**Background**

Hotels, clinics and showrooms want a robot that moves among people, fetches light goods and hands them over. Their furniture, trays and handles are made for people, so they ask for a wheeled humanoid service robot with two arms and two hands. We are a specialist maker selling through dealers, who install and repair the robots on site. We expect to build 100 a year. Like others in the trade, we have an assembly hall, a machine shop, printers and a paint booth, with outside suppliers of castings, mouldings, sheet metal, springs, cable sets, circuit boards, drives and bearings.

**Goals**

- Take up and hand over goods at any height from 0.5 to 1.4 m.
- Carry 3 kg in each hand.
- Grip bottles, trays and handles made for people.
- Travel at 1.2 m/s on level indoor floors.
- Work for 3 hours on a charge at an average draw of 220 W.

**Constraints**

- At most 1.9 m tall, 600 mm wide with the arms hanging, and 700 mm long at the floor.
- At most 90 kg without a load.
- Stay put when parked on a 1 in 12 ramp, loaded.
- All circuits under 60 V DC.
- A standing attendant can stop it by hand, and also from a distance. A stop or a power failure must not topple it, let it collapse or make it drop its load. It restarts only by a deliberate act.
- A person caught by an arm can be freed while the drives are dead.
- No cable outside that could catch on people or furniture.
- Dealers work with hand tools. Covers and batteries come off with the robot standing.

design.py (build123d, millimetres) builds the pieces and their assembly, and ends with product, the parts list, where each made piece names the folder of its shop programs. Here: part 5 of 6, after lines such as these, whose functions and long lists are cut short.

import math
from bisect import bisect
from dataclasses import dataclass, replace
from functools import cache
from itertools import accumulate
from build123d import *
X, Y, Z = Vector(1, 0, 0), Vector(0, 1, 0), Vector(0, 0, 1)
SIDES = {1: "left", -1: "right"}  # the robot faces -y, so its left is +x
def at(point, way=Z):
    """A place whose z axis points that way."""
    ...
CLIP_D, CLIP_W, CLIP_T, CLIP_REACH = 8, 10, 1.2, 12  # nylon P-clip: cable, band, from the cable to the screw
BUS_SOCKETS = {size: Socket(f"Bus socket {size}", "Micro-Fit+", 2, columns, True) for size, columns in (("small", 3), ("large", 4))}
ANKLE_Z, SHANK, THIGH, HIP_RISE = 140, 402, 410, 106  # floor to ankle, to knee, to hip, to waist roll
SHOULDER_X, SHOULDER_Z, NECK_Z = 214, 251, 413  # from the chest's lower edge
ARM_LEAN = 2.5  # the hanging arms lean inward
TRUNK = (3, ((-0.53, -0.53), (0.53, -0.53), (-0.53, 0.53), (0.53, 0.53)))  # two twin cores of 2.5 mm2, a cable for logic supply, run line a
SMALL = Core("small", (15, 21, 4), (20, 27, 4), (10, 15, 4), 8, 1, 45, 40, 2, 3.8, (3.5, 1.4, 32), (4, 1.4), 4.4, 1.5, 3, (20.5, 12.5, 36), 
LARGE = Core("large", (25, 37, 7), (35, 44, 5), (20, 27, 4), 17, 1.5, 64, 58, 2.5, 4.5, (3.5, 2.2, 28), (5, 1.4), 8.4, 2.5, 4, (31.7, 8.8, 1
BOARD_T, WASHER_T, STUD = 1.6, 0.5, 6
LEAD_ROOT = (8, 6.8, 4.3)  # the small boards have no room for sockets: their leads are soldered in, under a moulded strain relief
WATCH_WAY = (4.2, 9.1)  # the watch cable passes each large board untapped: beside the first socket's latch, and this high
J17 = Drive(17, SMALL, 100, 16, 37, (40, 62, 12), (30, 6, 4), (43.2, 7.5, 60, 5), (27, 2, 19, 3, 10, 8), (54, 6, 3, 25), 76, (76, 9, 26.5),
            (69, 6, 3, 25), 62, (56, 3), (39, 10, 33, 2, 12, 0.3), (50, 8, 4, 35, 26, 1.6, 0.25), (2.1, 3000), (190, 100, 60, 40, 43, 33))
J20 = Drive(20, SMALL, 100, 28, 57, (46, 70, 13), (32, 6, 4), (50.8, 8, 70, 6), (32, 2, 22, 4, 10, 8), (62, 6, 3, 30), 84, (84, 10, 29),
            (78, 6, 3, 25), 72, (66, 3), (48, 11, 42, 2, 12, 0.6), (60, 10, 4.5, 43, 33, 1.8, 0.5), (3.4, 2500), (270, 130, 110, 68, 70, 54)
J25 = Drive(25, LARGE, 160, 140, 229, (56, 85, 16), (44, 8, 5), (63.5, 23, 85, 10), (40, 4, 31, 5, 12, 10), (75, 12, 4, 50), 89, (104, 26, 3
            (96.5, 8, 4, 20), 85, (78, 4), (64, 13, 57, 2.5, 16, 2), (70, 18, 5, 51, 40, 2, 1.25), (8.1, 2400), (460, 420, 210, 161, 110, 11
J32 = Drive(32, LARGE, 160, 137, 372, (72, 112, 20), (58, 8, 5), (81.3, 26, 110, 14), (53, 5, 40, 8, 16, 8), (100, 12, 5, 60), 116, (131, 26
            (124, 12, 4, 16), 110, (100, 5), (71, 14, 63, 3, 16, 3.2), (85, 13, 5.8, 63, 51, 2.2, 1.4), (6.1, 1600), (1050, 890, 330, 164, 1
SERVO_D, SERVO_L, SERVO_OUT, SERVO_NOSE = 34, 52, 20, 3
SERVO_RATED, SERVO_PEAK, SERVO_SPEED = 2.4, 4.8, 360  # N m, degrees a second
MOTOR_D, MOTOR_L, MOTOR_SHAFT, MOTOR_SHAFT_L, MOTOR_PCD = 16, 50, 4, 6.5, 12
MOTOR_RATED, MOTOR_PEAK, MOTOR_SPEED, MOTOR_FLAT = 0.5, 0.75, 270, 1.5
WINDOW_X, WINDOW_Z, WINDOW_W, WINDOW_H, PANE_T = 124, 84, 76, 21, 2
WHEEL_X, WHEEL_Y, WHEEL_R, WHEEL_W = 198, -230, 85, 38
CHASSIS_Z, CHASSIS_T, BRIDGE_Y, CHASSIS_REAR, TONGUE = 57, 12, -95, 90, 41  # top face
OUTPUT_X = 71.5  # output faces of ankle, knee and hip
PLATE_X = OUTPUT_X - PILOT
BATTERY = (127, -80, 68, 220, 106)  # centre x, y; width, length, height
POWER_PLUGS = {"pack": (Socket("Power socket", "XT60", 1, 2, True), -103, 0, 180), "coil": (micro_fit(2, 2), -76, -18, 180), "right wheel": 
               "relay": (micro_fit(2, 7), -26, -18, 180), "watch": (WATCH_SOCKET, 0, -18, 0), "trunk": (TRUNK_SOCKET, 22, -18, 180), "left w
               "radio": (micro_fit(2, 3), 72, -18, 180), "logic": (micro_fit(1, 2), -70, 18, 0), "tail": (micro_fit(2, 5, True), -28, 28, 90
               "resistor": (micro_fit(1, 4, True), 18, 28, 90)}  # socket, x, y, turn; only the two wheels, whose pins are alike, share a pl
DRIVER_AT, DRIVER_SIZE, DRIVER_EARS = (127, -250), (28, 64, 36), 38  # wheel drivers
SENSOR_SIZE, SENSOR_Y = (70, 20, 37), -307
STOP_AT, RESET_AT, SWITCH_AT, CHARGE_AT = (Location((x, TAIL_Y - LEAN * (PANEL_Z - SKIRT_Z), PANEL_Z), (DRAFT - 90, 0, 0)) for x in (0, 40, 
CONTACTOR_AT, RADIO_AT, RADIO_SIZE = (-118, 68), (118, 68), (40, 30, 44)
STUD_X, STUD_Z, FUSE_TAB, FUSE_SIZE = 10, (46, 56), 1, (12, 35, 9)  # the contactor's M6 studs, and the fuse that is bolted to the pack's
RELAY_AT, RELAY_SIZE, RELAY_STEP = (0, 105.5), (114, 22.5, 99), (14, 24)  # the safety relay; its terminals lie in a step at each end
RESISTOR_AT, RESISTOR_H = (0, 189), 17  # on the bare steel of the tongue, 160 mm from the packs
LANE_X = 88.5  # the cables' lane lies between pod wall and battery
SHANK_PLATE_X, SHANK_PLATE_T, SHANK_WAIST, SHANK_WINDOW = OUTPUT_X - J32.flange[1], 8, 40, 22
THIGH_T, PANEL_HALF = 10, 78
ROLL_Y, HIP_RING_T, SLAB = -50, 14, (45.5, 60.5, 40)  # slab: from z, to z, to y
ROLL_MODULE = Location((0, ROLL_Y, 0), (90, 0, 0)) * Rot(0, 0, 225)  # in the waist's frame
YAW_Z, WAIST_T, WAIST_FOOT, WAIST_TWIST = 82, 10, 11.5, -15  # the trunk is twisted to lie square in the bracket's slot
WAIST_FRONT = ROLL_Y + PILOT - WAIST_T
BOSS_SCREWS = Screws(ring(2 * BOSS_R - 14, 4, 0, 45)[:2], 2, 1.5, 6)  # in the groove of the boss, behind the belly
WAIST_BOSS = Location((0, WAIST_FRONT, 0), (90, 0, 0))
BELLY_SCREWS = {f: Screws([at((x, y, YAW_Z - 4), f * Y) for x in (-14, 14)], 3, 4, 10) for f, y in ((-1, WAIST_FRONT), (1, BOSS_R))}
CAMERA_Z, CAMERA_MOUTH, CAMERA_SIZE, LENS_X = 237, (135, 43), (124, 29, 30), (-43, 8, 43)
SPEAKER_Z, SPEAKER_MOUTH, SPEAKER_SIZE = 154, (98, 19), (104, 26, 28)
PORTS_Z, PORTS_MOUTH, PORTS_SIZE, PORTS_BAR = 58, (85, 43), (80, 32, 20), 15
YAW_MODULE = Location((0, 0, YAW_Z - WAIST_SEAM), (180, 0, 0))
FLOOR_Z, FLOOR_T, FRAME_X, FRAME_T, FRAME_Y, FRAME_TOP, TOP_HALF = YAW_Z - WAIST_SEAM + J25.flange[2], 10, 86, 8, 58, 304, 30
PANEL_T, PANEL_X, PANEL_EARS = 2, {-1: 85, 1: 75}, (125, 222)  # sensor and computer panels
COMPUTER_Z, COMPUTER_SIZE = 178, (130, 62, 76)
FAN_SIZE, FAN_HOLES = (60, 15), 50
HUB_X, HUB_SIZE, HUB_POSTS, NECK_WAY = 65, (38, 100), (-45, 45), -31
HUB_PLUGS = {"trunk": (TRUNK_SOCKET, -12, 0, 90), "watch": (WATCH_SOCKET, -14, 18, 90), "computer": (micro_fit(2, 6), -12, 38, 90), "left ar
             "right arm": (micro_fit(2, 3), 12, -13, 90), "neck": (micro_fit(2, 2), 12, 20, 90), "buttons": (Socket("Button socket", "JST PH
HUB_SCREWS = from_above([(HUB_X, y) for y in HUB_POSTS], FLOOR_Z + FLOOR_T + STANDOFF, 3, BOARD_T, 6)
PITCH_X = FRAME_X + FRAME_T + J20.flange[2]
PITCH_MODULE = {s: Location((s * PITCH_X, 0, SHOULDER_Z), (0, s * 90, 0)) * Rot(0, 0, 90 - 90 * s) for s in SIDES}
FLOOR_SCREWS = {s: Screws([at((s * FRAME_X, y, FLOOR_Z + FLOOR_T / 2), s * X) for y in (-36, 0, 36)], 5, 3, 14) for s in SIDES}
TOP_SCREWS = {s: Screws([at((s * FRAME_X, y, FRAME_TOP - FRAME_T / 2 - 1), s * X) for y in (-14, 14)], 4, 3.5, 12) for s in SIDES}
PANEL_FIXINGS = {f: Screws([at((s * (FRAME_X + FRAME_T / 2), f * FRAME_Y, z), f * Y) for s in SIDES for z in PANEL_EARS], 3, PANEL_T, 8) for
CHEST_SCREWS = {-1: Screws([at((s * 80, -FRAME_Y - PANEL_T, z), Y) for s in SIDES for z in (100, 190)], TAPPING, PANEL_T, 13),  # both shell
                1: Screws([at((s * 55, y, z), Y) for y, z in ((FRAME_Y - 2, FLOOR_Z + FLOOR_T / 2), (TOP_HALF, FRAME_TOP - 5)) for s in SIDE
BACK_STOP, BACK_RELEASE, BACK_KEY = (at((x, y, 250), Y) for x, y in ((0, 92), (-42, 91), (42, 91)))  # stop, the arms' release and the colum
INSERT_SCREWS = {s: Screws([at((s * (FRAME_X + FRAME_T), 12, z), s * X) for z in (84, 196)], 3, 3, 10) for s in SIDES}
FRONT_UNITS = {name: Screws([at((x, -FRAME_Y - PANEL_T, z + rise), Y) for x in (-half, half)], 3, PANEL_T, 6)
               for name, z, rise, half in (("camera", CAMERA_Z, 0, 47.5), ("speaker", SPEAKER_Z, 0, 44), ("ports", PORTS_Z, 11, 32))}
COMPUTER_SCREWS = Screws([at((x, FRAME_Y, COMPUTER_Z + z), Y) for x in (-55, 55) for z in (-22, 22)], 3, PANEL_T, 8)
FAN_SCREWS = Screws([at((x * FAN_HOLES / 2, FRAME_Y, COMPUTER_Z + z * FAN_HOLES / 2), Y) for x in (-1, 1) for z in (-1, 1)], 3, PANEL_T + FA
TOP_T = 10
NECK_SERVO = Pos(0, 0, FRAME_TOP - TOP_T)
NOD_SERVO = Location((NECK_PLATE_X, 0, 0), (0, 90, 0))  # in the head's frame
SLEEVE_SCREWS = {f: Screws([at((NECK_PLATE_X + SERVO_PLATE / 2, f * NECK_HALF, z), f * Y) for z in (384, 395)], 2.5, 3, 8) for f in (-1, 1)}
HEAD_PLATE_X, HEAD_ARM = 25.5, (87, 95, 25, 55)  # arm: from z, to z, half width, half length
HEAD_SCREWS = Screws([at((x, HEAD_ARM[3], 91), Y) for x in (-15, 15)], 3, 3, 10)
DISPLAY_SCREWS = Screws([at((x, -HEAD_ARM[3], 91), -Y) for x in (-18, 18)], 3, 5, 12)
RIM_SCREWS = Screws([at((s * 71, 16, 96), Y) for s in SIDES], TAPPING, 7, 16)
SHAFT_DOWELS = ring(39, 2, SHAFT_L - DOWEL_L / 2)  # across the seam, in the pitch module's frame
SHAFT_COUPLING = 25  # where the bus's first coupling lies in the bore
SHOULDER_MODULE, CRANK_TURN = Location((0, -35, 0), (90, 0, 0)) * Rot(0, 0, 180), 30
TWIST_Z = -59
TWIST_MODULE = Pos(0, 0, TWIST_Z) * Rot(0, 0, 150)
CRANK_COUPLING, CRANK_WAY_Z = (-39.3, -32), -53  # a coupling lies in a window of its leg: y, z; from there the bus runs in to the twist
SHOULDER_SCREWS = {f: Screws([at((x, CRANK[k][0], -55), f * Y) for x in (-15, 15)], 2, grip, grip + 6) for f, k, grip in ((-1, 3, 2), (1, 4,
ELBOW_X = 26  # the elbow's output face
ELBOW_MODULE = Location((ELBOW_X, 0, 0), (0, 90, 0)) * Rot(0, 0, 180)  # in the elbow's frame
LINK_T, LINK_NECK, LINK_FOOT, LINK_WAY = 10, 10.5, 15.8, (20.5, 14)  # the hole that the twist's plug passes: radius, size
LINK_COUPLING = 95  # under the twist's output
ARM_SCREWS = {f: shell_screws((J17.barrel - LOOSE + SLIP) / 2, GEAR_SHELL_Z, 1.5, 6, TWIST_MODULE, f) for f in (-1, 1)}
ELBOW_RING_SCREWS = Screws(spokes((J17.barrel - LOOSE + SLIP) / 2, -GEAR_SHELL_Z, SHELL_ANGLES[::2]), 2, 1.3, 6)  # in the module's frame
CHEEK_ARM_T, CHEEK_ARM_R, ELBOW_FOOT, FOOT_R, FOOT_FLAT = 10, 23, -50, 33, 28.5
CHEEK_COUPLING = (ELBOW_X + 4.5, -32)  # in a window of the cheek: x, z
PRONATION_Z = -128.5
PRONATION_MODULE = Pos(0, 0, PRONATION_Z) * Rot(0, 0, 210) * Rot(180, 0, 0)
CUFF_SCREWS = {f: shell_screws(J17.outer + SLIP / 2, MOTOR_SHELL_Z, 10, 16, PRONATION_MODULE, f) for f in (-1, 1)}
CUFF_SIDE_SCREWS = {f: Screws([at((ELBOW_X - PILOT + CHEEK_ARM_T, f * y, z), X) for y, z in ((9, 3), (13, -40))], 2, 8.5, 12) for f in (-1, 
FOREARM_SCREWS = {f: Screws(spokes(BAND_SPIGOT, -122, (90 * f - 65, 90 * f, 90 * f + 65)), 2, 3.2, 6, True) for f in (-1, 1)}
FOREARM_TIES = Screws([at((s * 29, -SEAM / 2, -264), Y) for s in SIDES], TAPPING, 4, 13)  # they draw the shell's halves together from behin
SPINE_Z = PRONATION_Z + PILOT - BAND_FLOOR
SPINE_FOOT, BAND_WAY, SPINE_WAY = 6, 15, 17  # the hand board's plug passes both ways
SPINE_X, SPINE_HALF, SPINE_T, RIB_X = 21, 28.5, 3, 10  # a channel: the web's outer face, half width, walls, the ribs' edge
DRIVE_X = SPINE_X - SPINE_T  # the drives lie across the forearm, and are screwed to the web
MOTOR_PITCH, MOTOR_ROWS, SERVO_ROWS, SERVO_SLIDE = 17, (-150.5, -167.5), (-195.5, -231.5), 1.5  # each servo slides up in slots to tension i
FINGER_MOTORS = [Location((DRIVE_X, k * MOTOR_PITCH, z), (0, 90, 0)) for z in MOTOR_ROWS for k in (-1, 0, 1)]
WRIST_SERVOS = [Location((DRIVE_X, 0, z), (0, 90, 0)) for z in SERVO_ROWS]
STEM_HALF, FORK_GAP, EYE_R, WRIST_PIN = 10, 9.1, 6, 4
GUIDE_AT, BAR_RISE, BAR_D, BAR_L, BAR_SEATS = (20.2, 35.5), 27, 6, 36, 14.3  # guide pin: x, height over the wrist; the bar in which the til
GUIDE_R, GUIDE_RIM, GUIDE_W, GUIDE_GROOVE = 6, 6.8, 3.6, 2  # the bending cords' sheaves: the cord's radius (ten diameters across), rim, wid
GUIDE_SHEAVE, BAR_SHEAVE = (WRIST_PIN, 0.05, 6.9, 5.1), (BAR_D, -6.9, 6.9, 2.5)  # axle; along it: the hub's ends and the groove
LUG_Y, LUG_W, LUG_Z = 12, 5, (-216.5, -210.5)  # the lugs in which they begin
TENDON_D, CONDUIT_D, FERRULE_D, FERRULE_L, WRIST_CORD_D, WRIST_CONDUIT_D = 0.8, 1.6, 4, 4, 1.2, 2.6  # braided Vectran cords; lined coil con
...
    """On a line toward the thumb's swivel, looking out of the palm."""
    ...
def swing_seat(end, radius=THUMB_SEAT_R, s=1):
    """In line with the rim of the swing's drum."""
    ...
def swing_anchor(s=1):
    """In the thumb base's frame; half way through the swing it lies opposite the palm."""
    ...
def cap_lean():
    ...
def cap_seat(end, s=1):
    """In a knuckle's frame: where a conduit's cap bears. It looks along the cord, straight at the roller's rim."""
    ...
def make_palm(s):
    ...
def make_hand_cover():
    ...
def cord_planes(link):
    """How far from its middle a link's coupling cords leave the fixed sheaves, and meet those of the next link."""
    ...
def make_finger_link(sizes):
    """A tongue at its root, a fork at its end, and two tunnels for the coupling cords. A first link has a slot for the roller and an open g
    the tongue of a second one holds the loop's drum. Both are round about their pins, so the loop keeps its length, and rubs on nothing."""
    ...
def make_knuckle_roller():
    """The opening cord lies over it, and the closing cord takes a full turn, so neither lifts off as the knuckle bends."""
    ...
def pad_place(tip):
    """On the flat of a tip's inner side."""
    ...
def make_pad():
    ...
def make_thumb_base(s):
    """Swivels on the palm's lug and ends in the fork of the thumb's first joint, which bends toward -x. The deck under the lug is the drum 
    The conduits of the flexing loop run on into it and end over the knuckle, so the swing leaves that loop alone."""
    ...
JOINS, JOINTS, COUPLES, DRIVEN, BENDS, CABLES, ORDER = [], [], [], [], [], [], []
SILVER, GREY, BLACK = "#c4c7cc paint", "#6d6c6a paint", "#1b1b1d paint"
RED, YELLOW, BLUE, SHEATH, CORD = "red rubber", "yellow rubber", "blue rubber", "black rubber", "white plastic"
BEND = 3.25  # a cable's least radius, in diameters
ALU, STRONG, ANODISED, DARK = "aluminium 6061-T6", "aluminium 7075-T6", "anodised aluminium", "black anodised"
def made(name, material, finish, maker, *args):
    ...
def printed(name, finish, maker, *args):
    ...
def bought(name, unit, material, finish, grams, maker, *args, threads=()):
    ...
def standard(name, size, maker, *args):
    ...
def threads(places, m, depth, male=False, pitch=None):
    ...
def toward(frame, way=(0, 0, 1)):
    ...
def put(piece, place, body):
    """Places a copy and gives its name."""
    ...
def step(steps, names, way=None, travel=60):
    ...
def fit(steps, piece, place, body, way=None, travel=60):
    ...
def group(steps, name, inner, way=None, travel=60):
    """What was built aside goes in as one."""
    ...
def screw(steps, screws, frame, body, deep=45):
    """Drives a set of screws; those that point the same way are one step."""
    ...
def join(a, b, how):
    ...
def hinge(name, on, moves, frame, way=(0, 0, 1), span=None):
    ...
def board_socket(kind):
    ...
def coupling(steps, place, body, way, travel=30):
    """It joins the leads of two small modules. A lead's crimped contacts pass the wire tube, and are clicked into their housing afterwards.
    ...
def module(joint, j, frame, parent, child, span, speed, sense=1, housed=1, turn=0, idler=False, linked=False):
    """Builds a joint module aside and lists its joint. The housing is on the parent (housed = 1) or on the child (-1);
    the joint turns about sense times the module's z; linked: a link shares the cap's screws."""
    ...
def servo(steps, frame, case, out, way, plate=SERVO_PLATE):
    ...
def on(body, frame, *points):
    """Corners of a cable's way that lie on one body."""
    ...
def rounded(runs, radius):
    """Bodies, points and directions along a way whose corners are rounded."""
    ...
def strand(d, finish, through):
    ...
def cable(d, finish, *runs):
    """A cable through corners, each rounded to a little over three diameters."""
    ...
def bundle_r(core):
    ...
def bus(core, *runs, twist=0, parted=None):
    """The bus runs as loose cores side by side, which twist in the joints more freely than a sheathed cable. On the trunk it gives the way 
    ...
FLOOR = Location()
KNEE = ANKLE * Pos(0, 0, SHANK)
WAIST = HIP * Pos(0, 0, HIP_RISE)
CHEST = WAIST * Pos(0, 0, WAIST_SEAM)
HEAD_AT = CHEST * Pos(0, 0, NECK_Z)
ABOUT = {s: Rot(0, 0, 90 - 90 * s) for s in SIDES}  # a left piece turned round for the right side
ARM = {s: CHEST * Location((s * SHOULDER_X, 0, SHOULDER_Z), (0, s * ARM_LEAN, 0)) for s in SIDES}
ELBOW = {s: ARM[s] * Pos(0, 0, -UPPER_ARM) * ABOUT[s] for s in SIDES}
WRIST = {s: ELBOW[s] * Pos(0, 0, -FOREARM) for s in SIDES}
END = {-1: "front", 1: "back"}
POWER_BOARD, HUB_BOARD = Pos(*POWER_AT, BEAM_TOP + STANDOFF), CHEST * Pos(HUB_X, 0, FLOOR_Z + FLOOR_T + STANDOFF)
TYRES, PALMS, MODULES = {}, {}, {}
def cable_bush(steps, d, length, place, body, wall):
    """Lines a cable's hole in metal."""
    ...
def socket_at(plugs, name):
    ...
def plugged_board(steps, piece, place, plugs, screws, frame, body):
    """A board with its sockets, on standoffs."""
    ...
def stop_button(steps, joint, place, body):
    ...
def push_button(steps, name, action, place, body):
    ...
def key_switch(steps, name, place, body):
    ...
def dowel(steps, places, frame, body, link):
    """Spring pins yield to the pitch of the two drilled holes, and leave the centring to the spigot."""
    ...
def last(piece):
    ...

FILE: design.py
def lay_chest(steps):
    aside, yaw = [], CHEST * YAW_MODULE
    fit(aside, made("Chest floor", ALU, ANODISED, make_chest_floor), CHEST, "chest")
    group(aside, "waist yaw module", module("waist yaw", J25, yaw, "waist", "chest", (-90, 90), 90, -1, -1), -Z, 110)
    screw(aside, J25.mount_screws(), yaw, "chest")
    fit(aside, made("Waist bracket", STRONG, DARK, make_waist_bracket), WAIST, "waist", -Z, 20)
    screw(aside, yaw_output_screws(), yaw, "waist")
    plugged_board(aside, made("Hub board", "FR4", "green", make_hub_board), HUB_BOARD, HUB_PLUGS, HUB_SCREWS, CHEST, "chest")
    group(steps, "waist", aside, -Y, 130)
    screw(steps, waist_output_screws(), WAIST * ROLL_MODULE, "waist")
    fit(steps, printed("Waist boss", GREY, make_waist_boss), WAIST * WAIST_BOSS, "waist", -Y, 10)
    screw(steps, BOSS_SCREWS, WAIST * WAIST_BOSS, "waist")
    for f, end in END.items():
        fit(steps, printed(f"Belly {end}", GREY, make_belly, f), WAIST, "waist", f * Y, 100)
        screw(steps, BELLY_SCREWS[f], WAIST, "waist")
    for s, side in SIDES.items():
        frame, aside = CHEST * PITCH_MODULE[s], []
        fit(aside, made("Chest side", ALU, ANODISED, make_chest_side), CHEST * ABOUT[s], "chest")
        group(aside, f"{side} shoulder pitch module", module(f"{side} shoulder pitch", J20, frame, "chest", f"{side} yoke", (-170, 170), 150, -s), s * X, 70)
        screw(aside, J20.mount_screws(), frame, "chest")
        group(steps, f"{side} chest side", aside, s * X)
        screw(steps, FLOOR_SCREWS[s], CHEST, "chest")

    aside = []
    fit(aside, made("Chest top", ALU, ANODISED, make_chest_top), CHEST, "chest")
    pair = servo(aside, CHEST * NECK_SERVO, "chest", "neck", -Z, TOP_T)
    hinge("neck yaw", "chest", "neck", CHEST * NECK_SERVO, span=(-90, 90))
    DRIVEN.append({"joint": "neck yaw", "by": pair, "rated": SERVO_RATED, "peak": SERVO_PEAK, "speed": 90, "brake": True})
    fit(aside, made("Neck post", ALU, ANODISED, make_neck_post), CHEST, "neck", Z, 20)
    screw(aside, neck_horn_screws(), CHEST * NECK_SERVO, "neck")
    group(steps, "chest top", aside, Z)
    for s in SIDES:
        screw(steps, TOP_SCREWS[s], CHEST, "chest")

    front, back = [], []
    fit(front, made("Sensor panel", "aluminium 5052-H32", ANODISED, make_chest_panel, -1), CHEST, "chest")
    for key, name, unit, grams, maker in (("camera", "Depth camera", "stereo depth camera 124 x 29, USB 3, 5 V 3 W", 135, make_depth_camera),
                                          ("speaker", "Loudspeaker", "USB loudspeaker bar with microphone, 5 V 2 x 3 W", 90, make_loudspeaker),
                                          ("ports", "Service ports", "panel hub with Ethernet and four USB sockets", 45, make_service_ports)):
        fit(front, bought(name, unit, "ABS", "#18181a plastic", grams, maker, threads=threads(FRONT_UNITS[key].places, 3, 6)), CHEST, "chest", -Y, 20)
        screw(front, FRONT_UNITS[key], CHEST, "chest")
    fit(back, made("Computer panel", "aluminium 5052-H32", ANODISED, make_chest_panel, 1), CHEST, "chest")
    holes = threads([*COMPUTER_SCREWS.places, *FAN_SCREWS.places], 3, 8)
    fit(back, bought("Computer", "embedded computer with GPU, inertial unit, four CAN ports and RS-485, 18 to 60 V 60 W", "aluminium", "dark grey paint", 950, make_computer, threads=holes), CHEST, "chest", -Y, 20)
    screw(back, COMPUTER_SCREWS, CHEST, "chest")
    fit(back, bought("Fan", "axial fan 60 x 60 x 15, 12 V 2 W, 28 m3/h", "PBT-GF30", "black plastic", 35, make_fan), CHEST, "chest", Y, 20)
    screw(back, FAN_SCREWS, CHEST, "chest")
    for f, aside in ((-1, front), (1, back)):
        group(steps, f"{END[f]} panel", aside, f * Y, 90)
        screw(steps, PANEL_FIXINGS[f], CHEST, "chest")
    fit(steps, printed("Chest shell front", GREY, make_chest_shell, -1), CHEST, "chest", -Y, 110)
    screw(steps, CHEST_SCREWS[-1], CHEST, "chest")
    aside = []
    fit(aside, printed("Chest shell back", GREY, make_chest_shell, 1), CHEST, "chest")
    stop_button(aside, "chest stop button", CHEST * BACK_STOP, "chest")
    push_button(aside, "Release button", "momentary", CHEST * BACK_RELEASE, "chest")
    key_switch(aside, "Key switch", CHEST * BACK_KEY, "chest")
    group(steps, "back", aside, Y, 110)
    screw(steps, CHEST_SCREWS[1], CHEST, "chest")
    for s, side in SIDES.items():
        fit(steps, printed(f"Side insert {side}", "#8e9096 paint", make_side_insert, s), CHEST, "chest", s * X, 90)
        screw(steps, INSERT_SCREWS[s], CHEST, "chest")


def lay_head(steps):
    nod = HEAD_AT * NOD_SERVO
    pair = servo(steps, nod, "neck", "head", -X)
    hinge("neck pitch", "neck", "head", nod, span=(-30, 30))
    DRIVEN.append({"joint": "neck pitch", "by": pair, "rated": SERVO_RATED, "peak": SERVO_PEAK, "speed": 90, "brake": True})
    fit(steps, made("Head bracket", ALU, ANODISED, make_head_bracket), HEAD_AT, "head", X, 30)
    screw(steps, head_horn_screws(), nod, "head")
    for f, end in END.items():
        fit(steps, printed(f"Neck sleeve {end}", GREY, make_neck_sleeve, f), CHEST, "neck", f * Y, 70)
        screw(steps, SLEEVE_SCREWS[f], CHEST, "neck")
    fit(steps, bought("Display", "face display 3.5 inch with camera, USB, 5 V 2 W", "ABS", "#10141c plastic", 85, make_display), HEAD_AT, "head", -Y, 20)
    screw(steps, DISPLAY_SCREWS, HEAD_AT, "head")
    fit(steps, printed("Head shell", GREY, make_head_shell), HEAD_AT, "head", Y, 130)
    screw(steps, HEAD_SCREWS, HEAD_AT, "head")
    aside = []
    rim = fit(aside, printed("Head rim", "#8e9096 paint", make_head_rim), HEAD_AT, "head")
    join(fit(aside, made("Visor", "resin", "#08090c plastic", make_visor), HEAD_AT, "head", -Y, 30), rim, "glue")  # smoked, not opaque: display and camera work through it
    group(steps, "face", aside, -Y, 130)
    screw(steps, RIM_SCREWS, HEAD_AT, "head")


def arm_couplings(s):
    """In the shoulder's shaft, in the crank, under the upper-arm twist and in the elbow's cheek; each latch looks along its +x."""
    return (CHEST * PITCH_MODULE[s] * Rot(0, 0, -SMALL.leads[2]) * Pos(tube_side(SMALL), 0, SHAFT_COUPLING), ARM[s] * Location((0, *CRANK_COUPLING), (0, 0, -90)),
            ARM[s] * ABOUT[s] * TWIST_MODULE * Pos(LINK_WAY[0], 0, -LINK_COUPLING), ELBOW[s] * Pos(CHEEK_COUPLING[0], 0, CHEEK_COUPLING[1]))


def lay_arm(steps, s):
    side = SIDES[s]
    yoke, shoulder, upper, elbow, forearm = (f"{side} {link}" for link in ("yoke", "shoulder", "upper arm", "elbow", "forearm"))
    centre, arm, flipped, joint_at = CHEST * Pos(s * SHOULDER_X, 0, SHOULDER_Z) * Rot(0, 90 - 90 * s, 0), ARM[s], ARM[s] * ABOUT[s], ELBOW[s]
    pitch, roll, twist, bend, pronate = CHEST * PITCH_MODULE[s], centre * SHOULDER_MODULE, flipped * TWIST_MODULE, joint_at * ELBOW_MODULE, joint_at * PRONATION_MODULE
    outward, down, up = toward(flipped, (1, 0, 0)), toward(arm, (0, 0, -1)), toward(arm)
    in_shaft, in_crank, in_link, in_cheek = arm_couplings(s)

    aside = []
    shaft = fit(aside, made("Shoulder shaft", STRONG, DARK, make_shoulder_shaft), pitch, yoke)
    dowel(aside, SHAFT_DOWELS, pitch, yoke, shaft)
    fit(aside, made("Shoulder yoke", STRONG, DARK, make_shoulder_yoke), centre, yoke, s * X, 20)
    group(steps, yoke, aside, s * X, 40)
    screw(steps, shaft_screws(), pitch, yoke)
    coupling(steps, in_shaft, yoke, s * X, 45)
    group(steps, f"{side} shoulder roll module", module(f"{side} shoulder roll", J20, roll, yoke, shoulder, (-10, 150), 150, s, turn=CRANK_TURN - s * ARM_LEAN), -Y, 70)
    screw(steps, J20.mount_screws(), roll, yoke)

    aside = []
    link = fit(aside, made("Upper arm link", STRONG, ANODISED, make_upper_arm_link), flipped, upper)
    cable_bush(aside, LINK_WAY[1], 7, twist * Pos(LINK_WAY[0], 0, -J17.seat - LINK_FOOT), upper, link)
    group(aside, f"{side} arm twist module", module(f"{side} arm twist", J17, twist, shoulder, upper, (-150, 150), 180, s, -1, linked=True), up, 20)
    screw(aside, link_screws(), twist, upper)
    group(aside, f"{side} elbow module", module(f"{side} elbow", J17, bend, upper, elbow, (0, 130), 180, -s), outward, 60)
    screw(aside, J17.mount_screws(), bend, upper)
    coupling(aside, in_link, upper, toward(in_link, (1, 0, 0)))
    fit(aside, printed("Elbow ring", "#55565a paint", make_elbow_ring), bend, upper, outward, 30)
    screw(aside, ELBOW_RING_SCREWS, bend, upper)
    fit(aside, made("Shoulder crank", STRONG, ANODISED, make_shoulder_crank), arm, shoulder, up, 20)
    screw(aside, twist_screws(), twist, shoulder)
    group(steps, upper, aside, -Y, 90)
    screw(steps, crank_screws(), arm * SHOULDER_MODULE, shoulder)
    coupling(steps, in_crank, shoulder, -Y)
    for f, end in END.items():
        fit(steps, printed(f"Shoulder shell {side} {end}", SILVER, make_shoulder_shell, s, f), arm, shoulder, f * Y)
        screw(steps, SHOULDER_SCREWS[f], arm, shoulder)
        fit(steps, printed(f"Upper arm shell {side} {end}", SILVER, make_upper_arm_shell, s, f), arm, upper, f * Y)
        screw(steps, ARM_SCREWS[f * s], flipped, upper)

    aside, spine = [], []
    fit(aside, made("Elbow bracket", STRONG, ANODISED, make_elbow_bracket), joint_at, elbow)
    group(aside, f"{side} forearm twist module", module(f"{side} forearm twist", J17, pronate, elbow, forearm, (-150, 150), 180, -s, linked=True), down, 20)
    screw(aside, elbow_foot_screws(), joint_at, elbow)
    fit(aside, made("Forearm band", ALU, SILVER, make_forearm_band), joint_at, forearm, down, 30)
    screw(aside, band_screw(), joint_at, forearm)
    carrier = fit(spine, made("Forearm spine", STRONG, ANODISED, make_forearm_spine), joint_at, forearm)
    cable_bush(spine, SPINE_WAY, SPINE_FOOT, joint_at * Pos(0, 0, SPINE_Z - SPINE_FOOT), forearm, carrier)
    group(aside, f"{side} spine", spine, down, 20)
    screw(aside, spine_screws(), joint_at, forearm)
    guide, guide_sheave = WRIST[s] * Pos(GUIDE_AT[0], 0, GUIDE_AT[1]), made("Guide sheave", "brass C360", "brass", make_sheave, *GUIDE_SHEAVE)
    for end, name in ((1, "A"), (-1, "B")):
        idle(aside, guide_sheave, guide, end, f"{side} guide sheave {name}", forearm, outward)
    idle(aside, made("Bar sheave", "brass C360", "brass", make_sheave, *BAR_SHEAVE), WRIST[s] * Pos(0, 0, BAR_RISE), 1, f"{side} bar sheave", forearm, [-v for v in outward])
    pin(aside, WRIST_PIN, 2 * STEM_HALF, guide, forearm, carrier, how="press")
    bar = made("Conduit bar", "stainless steel 303", "stainless steel", make_conduit_bar)
    join(fit(aside, bar, WRIST[s] * Plane((0, 0, BAR_RISE), Z, Y).location, forearm, toward(joint_at, (0, 1, 0)), BAR_L), carrier, "press")
    motors = lay_forearm_drives(aside, s)
    lay_hand(aside, s, motors)
    faced = joint_at * ABOUT[s]
    for f, end in END.items():
        fit(aside, printed(f"Forearm shell {end}", SILVER, make_forearm_shell, f), faced, forearm, f * Y)
        screw(aside, FOREARM_SCREWS[f], faced, forearm)
    screw(aside, FOREARM_TIES, faced, forearm)
    group(steps, forearm, aside, outward, 30)
    screw(steps, elbow_screws(), bend, elbow)
    coupling(steps, in_cheek, elbow, outward)
    for f in END:
        fit(steps, printed(f"Cuff {'A' if f < 0 else 'B'}", SILVER, make_cuff, f), joint_at, elbow, f * s * Y)
        screw(steps, CUFF_SCREWS[f], joint_at, elbow)
        screw(steps, CUFF_SIDE_SCREWS[f], joint_at, elbow)


TENDONS = ("thumb swing", "index", "little", "thumb", "middle", "ring")  # in the order of the motors


def pinch(steps, sizes, squeezed, place, body):
    """The screw that grips both ends of a loop, drawn on the squeezed cords."""
    m = sizes[0]
    piece = bought(f"Pinch screw M{m:g}", f"dog-point set screw ISO 4028 M{m:g} x {PINCH_L}", "steel", "blackened steel", round(0.05 * m, 2), make_pinch_screw, m, threads=threads([Location()], m, PINCH_L - m / 2, True))
    fit(steps, piece, place * Pos(0, 0, pinch_floor(sizes) + squeezed + PINCH_L), body, toward(place), 10)


def lay_forearm_drives(steps, s):
    """Gives, for each tendon, the motor's two copies and its place."""
    side, frame, motors = SIDES[s], ELBOW[s], {}
    forearm, outward, inward = f"{side} forearm", toward(frame, (1, 0, 0)), toward(frame, (-1, 0, 0))
    unit = f"planetary gear motor {MOTOR_D} x {MOTOR_L} mm with self-locking backstop and encoder, 12 V 0.5 A, {MOTOR_SPEED // 6} rpm, {MOTOR_RATED} N m"
    for name, motor in zip(TENDONS, FINGER_MOTORS[::s]):
        place, shaft, body = frame * motor, frame * motor * Rot(0, 0, 180), f"{side} {name} spool"
        pair = [put(bought("Finger motor", unit, "steel", "nickel", 46, make_motor_case, threads=threads(motor_screws().places, 2, 6)), place, forearm),
                put(bought("Finger motor shaft", unit, "steel", "bright steel", 0.7, make_motor_shaft), shaft, body)]
        step(steps, pair, inward, 30)
        screw(steps, motor_screws(), place, forearm)
        hinge(body, forearm, body, place)
        motors[name] = pair, place
    for name in TENDONS[::-s]:  # the lower row first, so that the key reaches each set screw from above
        shaft, body = motors[name][1] * Rot(0, 0, 180), f"{side} {name} spool"
        fit(steps, made("Spool", "brass C360", "brass", make_spool), shaft, body, outward, 20)
        fit(steps, standard("Set screw M2x3", "ISO4026 M2x3", make_set_screw, 2, 3), shaft * SET_SCREW, body, toward(shaft * SET_SCREW), 6)
        pinch(steps, SPOOL_PINCH, 0.7 * TENDON_D, shaft, body)
    for name, motor in zip(("wrist tilt", "wrist bend"), WRIST_SERVOS):
        place, body = frame * motor, f"{side} {name} drum"
        pair = servo(steps, place, forearm, body, inward, SPINE_T)
        motors[name] = pair, place
        fit(steps, made("Wrist drum", STRONG, ANODISED, make_wrist_drum), place, body, outward, 20)
        screw(steps, drum_screws(), place, body)
        pinch(steps, DRUM_PINCH, 0.7 * WRIST_CORD_D, place, body)
        hinge(body, forearm, body, place)
    fit(steps, made("Tendon block", STRONG, ANODISED, make_tendon_block), frame, forearm, outward, 20)
    screw(steps, BLOCK_SCREWS, frame, forearm)
    aside, place = [], frame * HAND_BOARD_AT
    board = fit(aside, made("Hand board", "FR4", "green", make_hand_board), place, forearm)
    join(fit(aside, board_socket(BUS_SOCKETS["small"]), place * Location((*HAND_INLET, BOARD_T), (0, 0, -90)), forearm, toward(place), 15), board, "solder")
    spacer = bought("Spacer", f"nylon spacer 2.7 x 5 x {SPACER}", "PA6", "black plastic", 0.03, make_spacer)
    step(steps, [put(spacer, post, forearm) for post in HAND_BOARD_SCREWS.on(frame).places], toward(place), 10)
    group(steps, f"{side} hand board", aside, toward(place), 20)
    screw(steps, HAND_BOARD_SCREWS, frame, forearm)
    return motors


def pin(steps, d, length, frame, body, tight_in, way=(0, 1, 0), how="glue"):
    """A dowel pin centred on the frame; it is bonded into nylon and pressed into metal."""
    piece = standard(f"Pin {d}x{length}", f"ISO2338 {d}x{length}", make_pin, d, length)
    join(fit(steps, piece, frame * at(Vector(way) * (-length / 2), way), body, toward(frame, way), length + 12), tight_in, how)


def idle(steps, piece, frame, end, body, parent, way):
    """A sheave that turns freely on the frame's y axis."""
    fit(steps, piece, frame * Rot(-90 * end, 0, 0), body, way, 25)
    hinge(body, parent, body, frame, (0, 1, 0))


def tendon_drive(joint, motor, winder, ratio, rated, peak, speed, least=None):
    """A joint that a braked or self-locking motor works through a tendon loop, and a fifth is lost in friction. ratio is the winder's turn for one of the joint; least, its lowest value, if it varies."""
    gain = 0.8 * (least or abs(ratio))
    COUPLES.append({"follows": winder, "drive": joint, "ratio": round(ratio, 3), "cable": True})
    DRIVEN.append({"joint": joint, "by": motor[0], "rated": round(gain * rated, 2), "peak": round(gain * peak, 2), "speed": round(speed / abs(ratio)), "brake": True})


def lay_digit(steps, s, name, root, parent, links, curls, spans, motor):
    """Pins a finger's links together aside, and gives each link's body, frame, curl and sizes.
    The crossed cords leave the finger one freedom, so the tendon's levers at its first two joints add up."""
    side, frame, aside, copies, frames, root_body = SIDES[s], root, [], [], [], parent
    lever = sum(link.tendon * share for (*_, link), share in zip(links, SHARES))
    for k, ((piece, finish, link), curl) in enumerate(zip(links, curls)):
        frame, body, own = frame * Rot(0, curl, 0), f"{side} {name} {k + 1}", []
        outward = toward(frame, (0, 0, -1))
        if link.tendon == LEVER_R:
            copies.append(fit(own, printed(piece, finish, make_finger_link, link), frame, body))
            pin(own, *EYE_PIN, frame * Pos(0, 0, -LEVER_R), body, copies[-1])
            group(aside, body, own, outward, 25)
        else:
            copies.append(fit(aside, printed(piece, finish, make_finger_link, link), frame, body, outward if k else None, 25))
        if k:
            pin(aside, PIN_D, 16, frame, parent, copies[-2])
            COUPLES.append({"follows": body, "drive": f"{side} {name} 1", "ratio": SHARES[k], "cable": True})
        else:
            idle(aside, made("Knuckle roller", "brass C360", "nickel", make_knuckle_roller), frame, 1, f"{side} {name} roller", parent, toward(frame))
        if not link.crossed:
            pad = frame * pad_place(link)
            join(fit(aside, made("Finger pad", "rubber NBR", "black rubber", make_pad), pad, body, toward(pad), 10), copies[-1], "glue")
        hinge(body, parent, body, frame, (0, 1, 0), [round(v * SHARES[k], 1) for v in spans])
        frames.append((body, frame, curl, link))
        parent, frame = body, frame * Pos(0, 0, -link.length)
    group(steps, f"{side} {name}", aside, toward(frames[0][1], (0, 0, -1)), 25)
    couple_links([(root_body, root), *(entry[:2] for entry in frames)], frames)
    tendon_drive(f"{side} {name} 1", motor, f"{side} {name} spool", -lever / SPOOL_R, MOTOR_RATED, MOTOR_PEAK, MOTOR_SPEED)
    return frames


def lay_hand(steps, s, motors):
    side, wrist, aside = SIDES[s], WRIST[s], []
    forearm, cross, hand, down = f"{side} forearm", f"{side} cross", f"{side} hand", toward(wrist, (0, 0, -1))
    palm = PALMS[side] = fit(aside, printed(f"Palm {side}", SILVER, make_palm, s), wrist, hand)
    fit(aside, made("Wrist collar", ALU, SILVER, make_wrist_collar), wrist, hand, toward(wrist), 20)
    screw(aside, COLLAR_SCREWS, wrist, hand)
    for place in NIPPLE_SCREWS:
        fit(aside, standard("Set screw M2.5x6", "ISO4026 M2.5x6", make_set_screw, 2.5, 6), wrist * place, hand, toward(wrist * place), 10)
    digits = {}
    for name, (y, first) in FINGERS.items():
        links = [(f"Finger link {first}", SILVER, FIRST_LINKS[first]), ("Middle link", BLACK, SECOND_LINK), ("Fingertip", BLACK, FINGERTIP)]
        digits[name] = lay_digit(aside, s, name, wrist * Pos(0, s * y, KNUCKLE_Z), hand, links, CURL, FINGER_SPAN, motors[name])
    pin(aside, PIN_D, 80, wrist * Pos(0, 0, KNUCKLE_Z), hand, palm)

    swivel, base = wrist * Pos(THUMB_AT[0], s * THUMB_AT[1], THUMB_TOP) * Rot(0, 0, -90 * s), f"{side} thumb swing"
    thumb = fit(aside, printed(f"Thumb base {side}", SILVER, make_thumb_base, s), swivel, base, toward(wrist, (THUMB_AT[0], s * THUMB_AT[1], 0)), 25)
    pin(aside, *THUMB_PIN, swivel * Pos(0, 0, -THUMB_PIN[1] / 2 - 0.5), hand, palm, (0, 0, 1))
    pin(aside, *EYE_PIN, swivel * swing_anchor(s), base, thumb, (0, 0, -1))
    hinge(base, hand, base, swivel, (0, 0, -s), (0, THUMB_SWING))
    tendon_drive(base, motors["thumb swing"], f"{base} spool", -LEVER_R / SPOOL_R, MOTOR_RATED, MOTOR_PEAK, MOTOR_SPEED)
    links = [("Thumb link", SILVER, THUMB_LINK), ("Thumb tip", SILVER, THUMB_TIP)]  # its pad presses with 2.16 N m / (66 + 22) mm = 24 N
    digits["thumb"] = lay_digit(aside, s, "thumb", swivel * Pos(0, 0, -THUMB_DROP), base, links, (0, 0), THUMB_SPAN, motors["thumb"])
    pin(aside, PIN_D, 20, swivel * Pos(0, 0, -THUMB_DROP), base, thumb, (0, -s, 0))
    next(joint for joint in JOINTS if joint["name"] == f"{side} index 1")["after"] = {f"{side} thumb 1": THUMB_SPAN[1]}  # the hanging thumb lies in the index's way; folded, it lets it close
    fit(aside, printed("Hand cover", "#3c3c3e paint", make_hand_cover), wrist, hand, toward(wrist, (1, 0, 0)), 30)
    screw(aside, HAND_COVER_SCREWS, wrist, hand)

    middle = []
    carrier = fit(middle, made("Wrist cross", "stainless steel 303", "stainless steel", make_wrist_cross), wrist, cross)
    fit(middle, made("Wrist pulley", "brass C360", "brass", make_wrist_pulley), wrist * Rot(90, 0, 0), cross, down, 25)
    pin(middle, PULLEY_KEY[0], 8, wrist * Pos(PULLEY_KEY[1], 0, 0), cross, carrier, how="press")
    group(steps, cross, middle, down, 30)
    pin(steps, WRIST_PIN, 2 * STEM_HALF, wrist, forearm, last("Forearm spine"), how="press")
    group(steps, hand, aside, down, 30)
    pivot = bought("Pivot screw", "low-head shoulder screw 5 x 6, M4 x 5", "stainless steel", "blackened steel", 2, make_pivot_screw, threads=threads([Pos(0, 0, -PIVOT_L)], PIVOT_M, 5, True))
    for k in SIDES:
        fit(steps, pivot, wrist * at((k * (CROSS_HALF + PIVOT_L), 0, 0), k * X), cross, toward(wrist, (k, 0, 0)), 15)
    hinge(f"{side} wrist bend", forearm, cross, wrist, (0, 1, 0), (-WRIST_SPAN, WRIST_SPAN))
    hinge(f"{side} wrist tilt", cross, hand, wrist, (1, 0, 0), (-WRIST_SPAN, WRIST_SPAN))  # the controller keeps both together within a cone of that angle
    short, long = (Vector(TILT_R * math.cos(a) - BAR_SEATS, TILT_R * math.sin(a) - BAR_RISE + BAR_D / 2) for a in (math.radians(WRIST_SPAN), -math.radians(WRIST_SPAN)))
    mean, least = (long.length - short.length) / math.radians(2 * WRIST_SPAN), abs(Vector(BAR_SEATS, BAR_RISE - BAR_D / 2).cross(short.normalized()).Z)
    for name, lever, lowest in (("wrist bend", -BEND_R, BEND_R), ("wrist tilt", mean, least)):  # tilting is rated on its shortest lever, at the end of the range
        tendon_drive(f"{side} {name}", motors[name], f"{side} {name} drum", lever / WINDING_R, SERVO_RATED, SERVO_PEAK, SERVO_SPEED, lowest / WINDING_R)
    reeve(s, motors, digits, swivel)
    reeve_wrist(s, motors)


# ================================================================ cables and tendons


def plug(body, board, plugs, name, reach, aside=(0, 0)):
    """Leaves a plug's back, and runs straight on for that far."""
    return on(body, board * socket_at(plugs, name) * plugs[name][0].back, (*aside, 0), (*aside, reach))


def rising(body, board, plugs, name, z):
    """Leaves an upright plug, up to that height over the floor."""
    return plug(body, board, plugs, name, z - board.position.Z - BOARD_T - plugs[name][0].mated)


def level(j):
    """Depth at which the bus meets a module's sockets."""
    return -j.board0 - BOARD_T - bundle_r(j.core)


def socket(joint, *beyond):
    """From a module's board out through its cap, by corners (radius, depth past the board's socket)."""
    j, frame, case, _ = MODULES[joint]
    return on(case, frame, (j.core.leads[0], 0, level(j)), *((r, 0, level(j) - depth) for r, depth in beyond))


def tube_side(core):
    """The bus lies on the far wall of a wire tube."""
    return bundle_r(core) + 0.3 - core.tube_bore / 2

def tube(joint):
    """From a module's board into its wire tube, where the cores twist with the joint."""
    j, frame, case, _ = MODULES[joint]
    _, inner, angle = j.core.leads
    return on(case, frame * Rot(0, 0, -angle), (inner, 0, level(j)), (tube_side(j.core), 0, level(j)))


def through_tube(joint, beyond):
    """On along the wire tube, to that far past the output's face."""
    _, frame, _, out = MODULES[joint]
    start = tube(joint)
    depth = (start[-1][1] - frame.position).dot(Vector(toward(frame)))
    return [*start, (out, start[-1][1] + Vector(toward(frame)) * (beyond - depth))]


def past_board(joint):
    """The watch cable, in through a cap's slot and down into the wire tube."""
    j, frame, case, _ = MODULES[joint]
    side, height = WATCH_WAY
    z = -j.board0 - BOARD_T - height
    return rounded([on(case, frame, (j.core.leads[0], side, z), (side, side, z), (side, side, z + BEND * TRUNK[0]))], BEND * TRUNK[0])


def backward(through):
    return [(body, point, -way) for body, point, way in reversed(through)]


def wire_base():
    base = lambda *points: on("base", FLOOR, *points)
    power = lambda name, z: rising("base", POWER_BOARD, POWER_PLUGS, name, z)
    lying = lambda name, reach, *aside: plug("base", POWER_BOARD, POWER_PLUGS, name, reach, aside)
    rear, (x, y), top, behind, over = BATTERY[1] + BATTERY[3] / 2, DRIVER_AT, CHASSIS_Z + DRIVER_SIZE[2], RELAY_AT[1] + 17.5, CHASSIS_Z + RELAY_SIZE[2] + 5
    (cx, cy), stud, fused = CONTACTOR_AT, CHASSIS_Z + STUD_Z[1], CHASSIS_Z + STUD_Z[0] + FUSE_SIZE[2] / 2
    pack, drives, ledge = cx - STUD_X, cx + STUD_X, (RELAY_STEP[0] - RELAY_SIZE[0]) / 2
    cable(4.5, RED, base((140, rear, 112), (140, behind, 112), (-140, behind, 112), (-140, rear, 112)))
    cable(4.5, RED, base((114, rear, 128), (114, behind, 128), (pack, behind, 128), (pack, cy, 128), (pack, cy, stud)))
    cable(4.5, RED, lying("pack", 26, -3.6, 0), base((POWER_PLUGS["pack"][1] - 26, 125, 133), (drives, 100, 133), (drives, cy, 133), (drives, cy, stud)))
    cable(4.5, SHEATH, lying("pack", 18, 3.6, 0), base((cx - 2, 100, 148), (cx - 2, rear, 148)))
    cable(2, RED, power("logic", 154), base((pack - 8, cy + 43, 156), (pack, cy + 43, fused), (pack, cy + FUSE_SIZE[1], fused)))
    cable(2.5, BLUE, power("coil", 155), base((cx + 24, cy + 16, 155), (cx + 24, cy + 16, 80), (cx + 15.8, cy + 10.6, 80)))
    cable(4.5, YELLOW, power("relay", over), base((ledge, RELAY_AT[1], over), (ledge, RELAY_AT[1], CHASSIS_Z + RELAY_SIZE[2] - RELAY_STEP[1])))
    cable(2.5, YELLOW, power("radio", 155), base((RADIO_AT[0] + 7, 126, 155), (RADIO_AT[0] + 7, RADIO_AT[1], 155), (RADIO_AT[0] + 7, RADIO_AT[1], CHASSIS_Z + RADIO_SIZE[2])))
    cable(2.5, RED, lying("tail", 9.5, 6, 0), on("base", SWITCH_AT, (4.75, -1.4, -33)))
    cable(2.5, YELLOW, lying("tail", 9, 1.5, 0), on("base", STOP_AT, (0, -18, -29), (0, -7.5, -29)))
    cable(2.5, BLUE, lying("tail", 9, -3, 0), on("base", RESET_AT, (-4.75, -26, -33), (-4.75, -1.4, -33)))
    for colour, k in ((RED, 1), (SHEATH, -1)):
        cable(2, colour, lying("tail", 17, -6, 1.5 * k), on("base", CHARGE_AT, (3 * k, -28 - 3 * k, -20), (3 * k, 0, -20), (3 * k, 0, -12)))
    cable(3, SHEATH, lying("resistor", 10.5, 0, 0), base((POWER_PLUGS["resistor"][1], RESISTOR_AT[1] + 2, CHASSIS_Z + RESISTOR_H)))
    cable(4, SHEATH, power("left wheel", over), base((97, 112, over), (97, 66, 123), (LANE_X, 45, 123), (LANE_X, -202, 123), (x, y + 12, 123), (x, y + 12, top)))
    cable(4, SHEATH, power("right wheel", over), base((-LANE_X, 96, over), (-LANE_X, -202, 123), (-x, y + 12, 123), (-x, y + 12, top)))
    for s in SIDES:
        cable(5, SHEATH, on("base", wheel_frame(s), (0, 0, 0)), base((s * (x + DRIVER_SIZE[0] / 2), WHEEL_Y, WHEEL_R)))
        cable(2.5, BLUE, base((s * x, y - DRIVER_SIZE[1] / 2, WINDOW_Z), (s * x, SENSOR_Y + SENSOR_SIZE[1] / 2, WINDOW_Z)))


def wire_column():
    """Each length of the trunk is plugged at both ends. The watch cable runs with them in one piece, from the power board to the hub board."""
    clipped, rise, front = CLIP_D / 2 + CLIP_T, 63.5, WAIST_FRONT + 4.5
    outside, clips = PLATE_X + THIGH_T + clipped, OUTPUT_X + level(J32) + SHANK_PLATE_X + SHANK_PLATE_T + clipped
    y, z = RELAY_AT[1], CHASSIS_Z + RELAY_SIZE[2] + 5
    power = lambda name: rising("base", POWER_BOARD, POWER_PLUGS, name, z) + on("base", FLOOR, (POWER_PLUGS[name][1], y, z))
    hub = lambda name, height: rising("chest", HUB_BOARD, HUB_PLUGS, name, CHEST.position.Z + YAW_MODULE.position.Z + J25.board0 + BOARD_T + height)[::-1]
    base = bus(LARGE, through_tube("ankle", LANE_X - OUTPUT_X), on("base", FLOOR, (LANE_X, y, z)), power("trunk")[::-1])
    shank = bus(LARGE, socket("ankle", (115, 0), (148, clips)), socket("knee", (78, 0), (102, clips))[::-1])
    thigh = bus(LARGE, through_tube("knee", outside - OUTPUT_X), on("thigh", KNEE, (outside, 0, 35), (outside, 0, THIGH - 35)), through_tube("hip", outside - OUTPUT_X)[::-1])
    hip = bus(LARGE, socket("hip", (56, 0), (79, 0)), socket("waist roll", (60, 0))[::-1])
    waist = bus(LARGE, tube("waist roll"), on("waist", WAIST, (0, ROLL_Y + 20, 0), (0, front, 0), (0, front, rise), (0, -22, rise)), through_tube("waist yaw", YAW_Z - rise)[::-1], twist=WAIST_TWIST)
    bus(LARGE, socket("waist yaw"), hub("trunk", bundle_r(LARGE)))
    start = rounded([power("watch"), on("base", FLOOR, (POWER_PLUGS["trunk"][1], y, z))], BEND * TRUNK[0])[:-1]
    end = rounded([[past_board("waist yaw")[0][:2]], on("chest", CHEST, (HUB_X + HUB_PLUGS["watch"][1] + 8, -WATCH_WAY[0], hub("watch", WATCH_WAY[1])[0][1].Z - CHEST.position.Z)), hub("watch", WATCH_WAY[1])], BEND * TRUNK[0])[1:]
    strand(TRUNK[0], YELLOW, start + backward(base[3:-4]) + backward(past_board("ankle")) + shank[1:-1] + past_board("knee") + thigh[3:-3] + backward(past_board("hip"))
           + hip[1:-1] + past_board("waist roll") + waist[3:-3] + backward(past_board("waist yaw")) + end)


def wire_chest():
    chest = lambda *points: on("chest", CHEST, *points)
    hub = lambda name, z: rising("chest", HUB_BOARD, HUB_PLUGS, name, CHEST.position.Z + z)
    low, high, face, panel = COMPUTER_Z - COMPUTER_SIZE[1] / 2, COMPUTER_Z + COMPUTER_SIZE[1] / 2, FRAME_Y - COMPUTER_SIZE[2], -FRAME_Y - PANEL_T
    x, servo_z, stop = PITCH_X + level(J20), NECK_SERVO.position.Z, CHEST * BACK_STOP
    bus(SMALL, hub("left arm", 150), chest((x, -28, 180), (x, -28, high + 4)), socket("left shoulder pitch", (38, 0))[::-1])
    bus(SMALL, hub("right arm", 110), chest((55, -42, 135), (-x, -42, 150), (-x, -28, high + 4)), socket("right shoulder pitch", (38, 0))[::-1])
    cable(4, SHEATH, hub("computer", low))
    cable(2.5, SHEATH, hub("neck", high + 4), chest((0, 8, high + 4), (0, 8, servo_z - SERVO_L)))
    cable(3, YELLOW, hub("buttons", 105), chest((72, 50, 125), (72, 50, stop.position.Z - CHEST.position.Z)), on("chest", stop, (0, 7.5, -42)))
    for k, place in ((-1, BACK_RELEASE), (1, BACK_KEY)):
        cable(2, YELLOW, on("chest", stop, (0, 7.5 * k, -34)), on("chest", CHEST * place, (0, -1.4 * k, -35)))
    cable(3, BLUE, chest((0, face, 200), (0, -38, 200), (0, -38, CAMERA_Z), (0, panel, CAMERA_Z)))
    cable(3, BLUE, chest((0, face, SPEAKER_Z), (0, panel, SPEAKER_Z)))
    cable(3, BLUE, chest((-20, face, 160), (-20, -49, 160), (0, -49, 100), (0, -49, PORTS_Z + 11), (0, panel, PORTS_Z + 11)))
    for colour, shift in ((RED, 0), (SHEATH, 2)):
        cable(1.2, colour, chest((25 + shift, 45, high), (25 + shift, 45, 234), (15 + shift, 67, 234), (15 + shift, 67, COMPUTER_Z + FAN_SIZE[0] / 2)))
    cable(2.5, SHEATH, chest((-SERVO_D / 2, 2.5, servo_z - 16), (NECK_WAY, 2.5, servo_z - 16), (NECK_WAY, 2.5, 322)),
          on("neck", CHEST, (-18, 22, 345), (-22, 0, 380), (-22, 0, NECK_Z - SERVO_D / 2)))
    cable(3, BLUE, chest((NECK_WAY, -2.5, high), (NECK_WAY, -2.5, 322)), on("neck", CHEST, (-18, -22, 345), (-18, -22, NECK_Z - 8)),
          on("head", HEAD_AT, (-18, -22, 30), (-20, -30, 60), (-20, -HEAD_ARM[3], 60)))


def wire_arm(s):
    side, arm, flipped, elbow = SIDES[s], ARM[s], ARM[s] * ABOUT[s], ELBOW[s]
    pitch, roll, twist, bend, pronate = (f"{side} {name}" for name in ("shoulder pitch", "shoulder roll", "arm twist", "elbow", "forearm twist"))
    beside, top, (front, _), under, (cheek, _) = J20.body / 2 + 2.8, J17.board0 + BOARD_T + LEAD_ROOT[2], CRANK_COUPLING, CRANK_WAY_Z, CHEEK_COUPLING
    board = lambda *points: on(f"{side} forearm", elbow * HAND_BOARD_AT, *points)
    forearm = lambda *points: on(f"{side} forearm", elbow, *points)
    in_shaft, in_crank, in_link, in_cheek = zip((f"{side} {body}" for body in ("yoke", "shoulder", "upper arm", "elbow")), arm_couplings(s))
    bus(SMALL, through_tube(pitch, SHOULDER_X - beside - PITCH_X), socket(roll, (beside, 0))[::-1], parted=in_shaft)
    bus(SMALL, through_tube(roll, SHOULDER_MODULE.position.Y - front), on(f"{side} shoulder", arm, (0, front, -14), (0, front, under), (0, -14, under)), through_tube(twist, under - TWIST_Z)[::-1], parted=in_crank)
    bus(SMALL, on(f"{side} upper arm", flipped * TWIST_MODULE, (SMALL.leads[0] - 2.5, 0, -top), (SMALL.leads[0] - 2.5, 0, -top - 2), (LINK_WAY[0], 0, -top - 9), (LINK_WAY[0], 0, -LINK_COUPLING - 17)),
        socket(bend, (29, 0), (44, -15))[::-1], parted=in_link)
    bus(SMALL, through_tube(bend, cheek - ELBOW_X), on(f"{side} elbow", elbow, (cheek, 0, -14), (cheek, 0, ELBOW_FOOT - 3), (-3, -1, ELBOW_FOOT - 3), (-15, -8.7, PRONATION_Z + top + 1)), parted=in_cheek)
    (u, v), edge, inlet = HAND_INLET, HAND_BOARD[1] / 2, BOARD_T + BUS_SOCKETS["small"].width / 2
    level_z = (HAND_BOARD_AT * Pos(u, 0, 0)).position.Z
    bus(SMALL, through_tube(pronate, PRONATION_Z - level_z), forearm((-24, -14, level_z)), board((u, -edge - 6, inlet), (u, v, inlet)))

    back = DRIVE_X - MOTOR_L
    for motor, u in zip(FINGER_MOTORS, MOTOR_PLUGS):
        _, y, z = motor.position
        z += 2 * (y / MOTOR_PITCH)
        cable(1.1, SHEATH, forearm((back, y + 3, z), (back - 4.2, y + 3, z), (back - 4.2, -22, z)), board((u, -edge - 4.5, BOARD_T + 1), (u, 0.5 - edge, BOARD_T + 1)))
    foot, mouth = HAND_BOARD[0] / 2, BOARD_T + 1.4
    exit_at = (HAND_BOARD_AT * Pos(0, SERVO_PLUGS[0], 0)).position.X
    cable(2.4, SHEATH, on(f"{side} forearm", elbow * Pos(exit_at, 0, SERVO_ROWS[0]) * Rot(-45, 0, 0), (0, 0, -SERVO_D / 2), (0, 0, -29)), board((foot + 10, SERVO_PLUGS[0], mouth), (foot, SERVO_PLUGS[0], mouth)))
    cable(2.4, SHEATH, forearm((4, -SERVO_D / 2, SERVO_ROWS[1])), board((foot + 25.5, SERVO_PLUGS[1] - 3, mouth), (foot, SERVO_PLUGS[1], mouth)))


def wound(s, name, motors, end, radius, z):
    """One end of a loop, where it leaves its spool or drum."""
    return on(f"{SIDES[s]} {name} {'drum' if 'wrist' in name else 'spool'}", motors[name][1], (0, end * radius, z))


def round_about(body, frame, radius, y, start, end, drift=0):
    """A cord's way round a sheave on the frame's y axis, between two angles from +x toward +z; it moves along the axis by the drift."""
    count, sense = math.ceil(abs(end - start) / 50) or 1, math.copysign(1, end - start)
    spots = [(math.radians(start + (end - start) * k / count), y + drift * k / count) for k in range(count + 1)]
    return [(body, (frame * Pos(radius * math.cos(a), lane, radius * math.sin(a))).position, Vector(toward(frame, (-sense * math.sin(a), 0, sense * math.cos(a))))) for a, lane in spots]


def crossover(start, end, radii):
    """A cord that runs clockwise on a sheave at start (x, z) and the other way on one at end leaves the first at this angle."""
    x, z = end[0] - start[0], end[1] - start[1]
    return math.degrees(math.atan2(z, x) + math.acos(radii / math.hypot(x, z)))


def couple_links(carriers, frames):
    """Two cords cross in each link but the tip, from the sheaves in the fork before it to those on the next link's tongue."""
    for (before, _), (_, frame, curl, link), (after, following, next_curl, _) in zip(carriers, frames, frames[1:]):
        (fixed, own), (outer, inner) = link.crossed, cord_planes(link)
        lean, root = math.degrees(math.asin((fixed + own) / link.length)), frame * Rot(0, -curl, 0)
        for end in SIDES:
            leaves, meets = 90 - end * (90 + lean) - curl, 90 + end * (90 - lean) + next_curl
            strand(TENDON_D, CORD, round_about(before, root, fixed, end * outer, NIPPLE_ANGLES[0], leaves) + round_about(after, following, own, end * inner, meets, NIPPLE_ANGLES[1] + 360 * (end > 0)))


def over_knuckle(s, end, parent, root, links):
    """A strand from its conduit round the knuckle's roller, along the first link and round the next joint's drum to the eye pin; end = 1 opens the finger."""
    (first, frame, curl, link), (second, following, next_curl, _) = links[:2]
    side, taper, eye = 90 - 90 * end, math.degrees(math.asin((ROLLER_R - LEVER_R) / link.length)), math.degrees((EYE_PIN[0] + TENDON_D) / 2 / LEVER_R)
    wrap = round_about(parent, root, ROLLER_R, s * end * LANE, side + end * cap_lean(), side - end * taper - curl + 360 * (end < 0), s * LANE * (end < 0))
    return [*wrap[:-1], (first, *wrap[-1][1:]), *round_about(second, following, LEVER_R, s * end * EYE_W / 4, side - end * taper + next_curl, side - end * (90 - eye))]


def round_swivel(s, end, hand, swing, swivel):
    """A strand of the swinging loop, round the deck's drum and straight on to the eye pin."""
    flat, facing = swivel * Pos(0, 0, THUMB_WAY_Z) * Rot(90 * s, 0, 0), lug_angle() + 90
    wrap = round_about(swing, flat, LEVER_R, 0, -facing - 90 * end, -facing - THUMB_SWING / 2 - end * math.degrees(math.acos(LEVER_R / THUMB_ANCHOR)))
    (_, leaves, way), reach = wrap[-1], math.sqrt(THUMB_ANCHOR**2 - LEVER_R**2) - EYE_PIN[0] / 2
    return [(hand, *wrap[0][1:]), *wrap[1:], (swing, leaves + way * reach, way)]


def reeve(s, motors, digits, swivel):
    """Both strands of each loop run in conduits from the tendon block past the wrist's fork to capped seats, and leave them straight for a roller or a drum."""
    side, wrist = SIDES[s], WRIST[s]
    forearm, hand, swing = (f"{side} {link}" for link in ("forearm", "hand", "thumb swing"))
    gap = CONDUIT_D + 0.1
    lanes = sorted({round(abs(seat_at.position.Y)) for motor in FINGER_MOTORS for seat_at in conduit_seats(motor)})
    for name, motor in zip(TENDONS, FINGER_MOTORS[::s]):
        for end, seat_at in zip((1, -1), conduit_seats(motor)):
            entry, k, lane = ELBOW[s] * seat_at, math.copysign(1, seat_at.position.Y), lanes.index(round(abs(seat_at.position.Y)))
            high, wide, x = SPINE_X + 2 + 2.2 * (lane // 2), k * (LUG_Y + 3.6 + gap * (lane % 2)), gap * (lane - 2.5)
            sheath = on(forearm, entry, (0, 0, -SEAT_DEPTH), (0, 0, 4)) + on(forearm, ELBOW[s], (high, wide, -190 - 3 * (lane // 2)))
            sheath += on(forearm, wrist, (high, wide, 40), (x, k * 11.3, 10)) + on(hand, wrist, (x, k * 11.3, -12))
            if name in FINGERS:
                body, root = hand, wrist * Pos(0, s * FINGERS[name][0], KNUCKLE_Z)
                cap, bare = root * cap_seat(end, s), over_knuckle(s, end, hand, root, digits[name])
                sheath += on(hand, wrist, (x, k * 11.3, -56)) + on(hand, cap, (0, 0, -14))
            elif name == "thumb":
                body, root = swing, swivel * Pos(0, 0, -THUMB_DROP)
                cap, bare = root * cap_seat(end, s), over_knuckle(s, end, swing, root, digits[name])
                sheath += on(hand, wrist, (x, k * 11.3, -16), *(thumb_way(radius, end * LANE, THUMB_ENTRY, s).position for radius in (2, 31)))
                sheath += on(swing, cap, (0, 0, CAP_AT[1] - THUMB_DROP - THUMB_ENTRY))
            else:
                body, cap, bare = hand, wrist * swing_seat(end, s=s), round_swivel(s, end, hand, swing, swivel)
                sheath += on(hand, wrist, (x, k * 11.3, -16)) + on(hand, cap, (0, 0, -19))
            start = wound(s, name, motors, end, SPOOL_R, SPOOL_CORD) + on(forearm, entry, (0, 0, BLOCK_FOOT[0] - BLOCK_FOOT[1] - 1))
            conduit = rounded([sheath, on(body, cap, (0, 0, 0))], BEND * CONDUIT_D)
            strand(CONDUIT_D, SHEATH, conduit)
            cable(FERRULE_D, "brass", on(body, cap, (0, 0, -FERRULE_L), (0, 0, 0)))
            strand(TENDON_D, CORD, rounded([start, sheath[:1]], BEND * TENDON_D)[:-1] + conduit + bare)


def reeve_wrist(s, motors):
    """The bending loop runs under the guide sheaves to its pulley, one strand by way of the bar's sheave. The tilting strands run in conduits to the bar, and on to the bending axis."""
    side, wrist = SIDES[s], WRIST[s]
    forearm, cross, hand = (f"{side} {link}" for link in ("forearm", "cross", "hand"))
    guide, bar, lane = wrist * Pos(GUIDE_AT[0], 0, GUIDE_AT[1]), wrist * Pos(0, 0, BAR_RISE), GUIDE_SHEAVE[3]
    to_bar, to_pulley, from_bar = (crossover(start, end, GUIDE_R + radius) for start, end, radius in ((GUIDE_AT, (0, BAR_RISE), GUIDE_R), (GUIDE_AT, (0, 0), BEND_R), ((0, 0), (0, BAR_RISE), BEND_R)))
    down = Vector(toward(wrist, (0, 0, -1)))
    leaving = lambda end: [(*wound(s, "wrist bend", motors, end, WINDING_R, DRUM_CORD)[0], down)]
    strand(WRIST_CORD_D, CORD, leaving(1) + round_about(forearm, guide, GUIDE_R, lane, 0, to_bar) + round_about(forearm, bar, GUIDE_R, BAR_SHEAVE[3], to_bar + 180, 360 - from_bar)
           + round_about(cross, wrist, BEND_R, 0, 180 - from_bar, -90))
    strand(WRIST_CORD_D, CORD, leaving(-1) + round_about(forearm, guide, GUIDE_R, -lane, 0, to_pulley) + round_about(cross, wrist, BEND_R, 0, to_pulley + 180, 270))
    for end, seat_at in zip((1, -1), tilt_seats()):
        entry, y = ELBOW[s] * seat_at, end * BAR_SEATS
        sheath = on(forearm, entry, (0, 0, -SEAT_DEPTH)) + on(forearm, wrist, (DRIVE_X + DRUM_CORD, end * LUG_Y, 40), (0, y, 37.5), (0, y, BAR_RISE + BAR_D / 2 - SEAT_DEPTH))
        start = wound(s, "wrist tilt", motors, end, WINDING_R, DRUM_CORD) + on(forearm, entry, (0, 0, LUG_Z[0] - LUG_Z[1] - 1))
        conduit, bare = rounded([sheath], BEND * WRIST_CONDUIT_D), on(forearm, wrist, (0, y, BAR_RISE - BAR_D / 2 - 0.5)) + on(hand, wrist, (0, end * TILT_R, 0.5), (0, end * TILT_R, -7))
        strand(WRIST_CONDUIT_D, SHEATH, conduit)
        strand(WRIST_CORD_D, CORD, rounded([start, sheath[:1]], BEND * WRIST_CORD_D)[:-1] + conduit[:-1] + rounded([sheath[-1:], bare], BEND * WRIST_CORD_D))
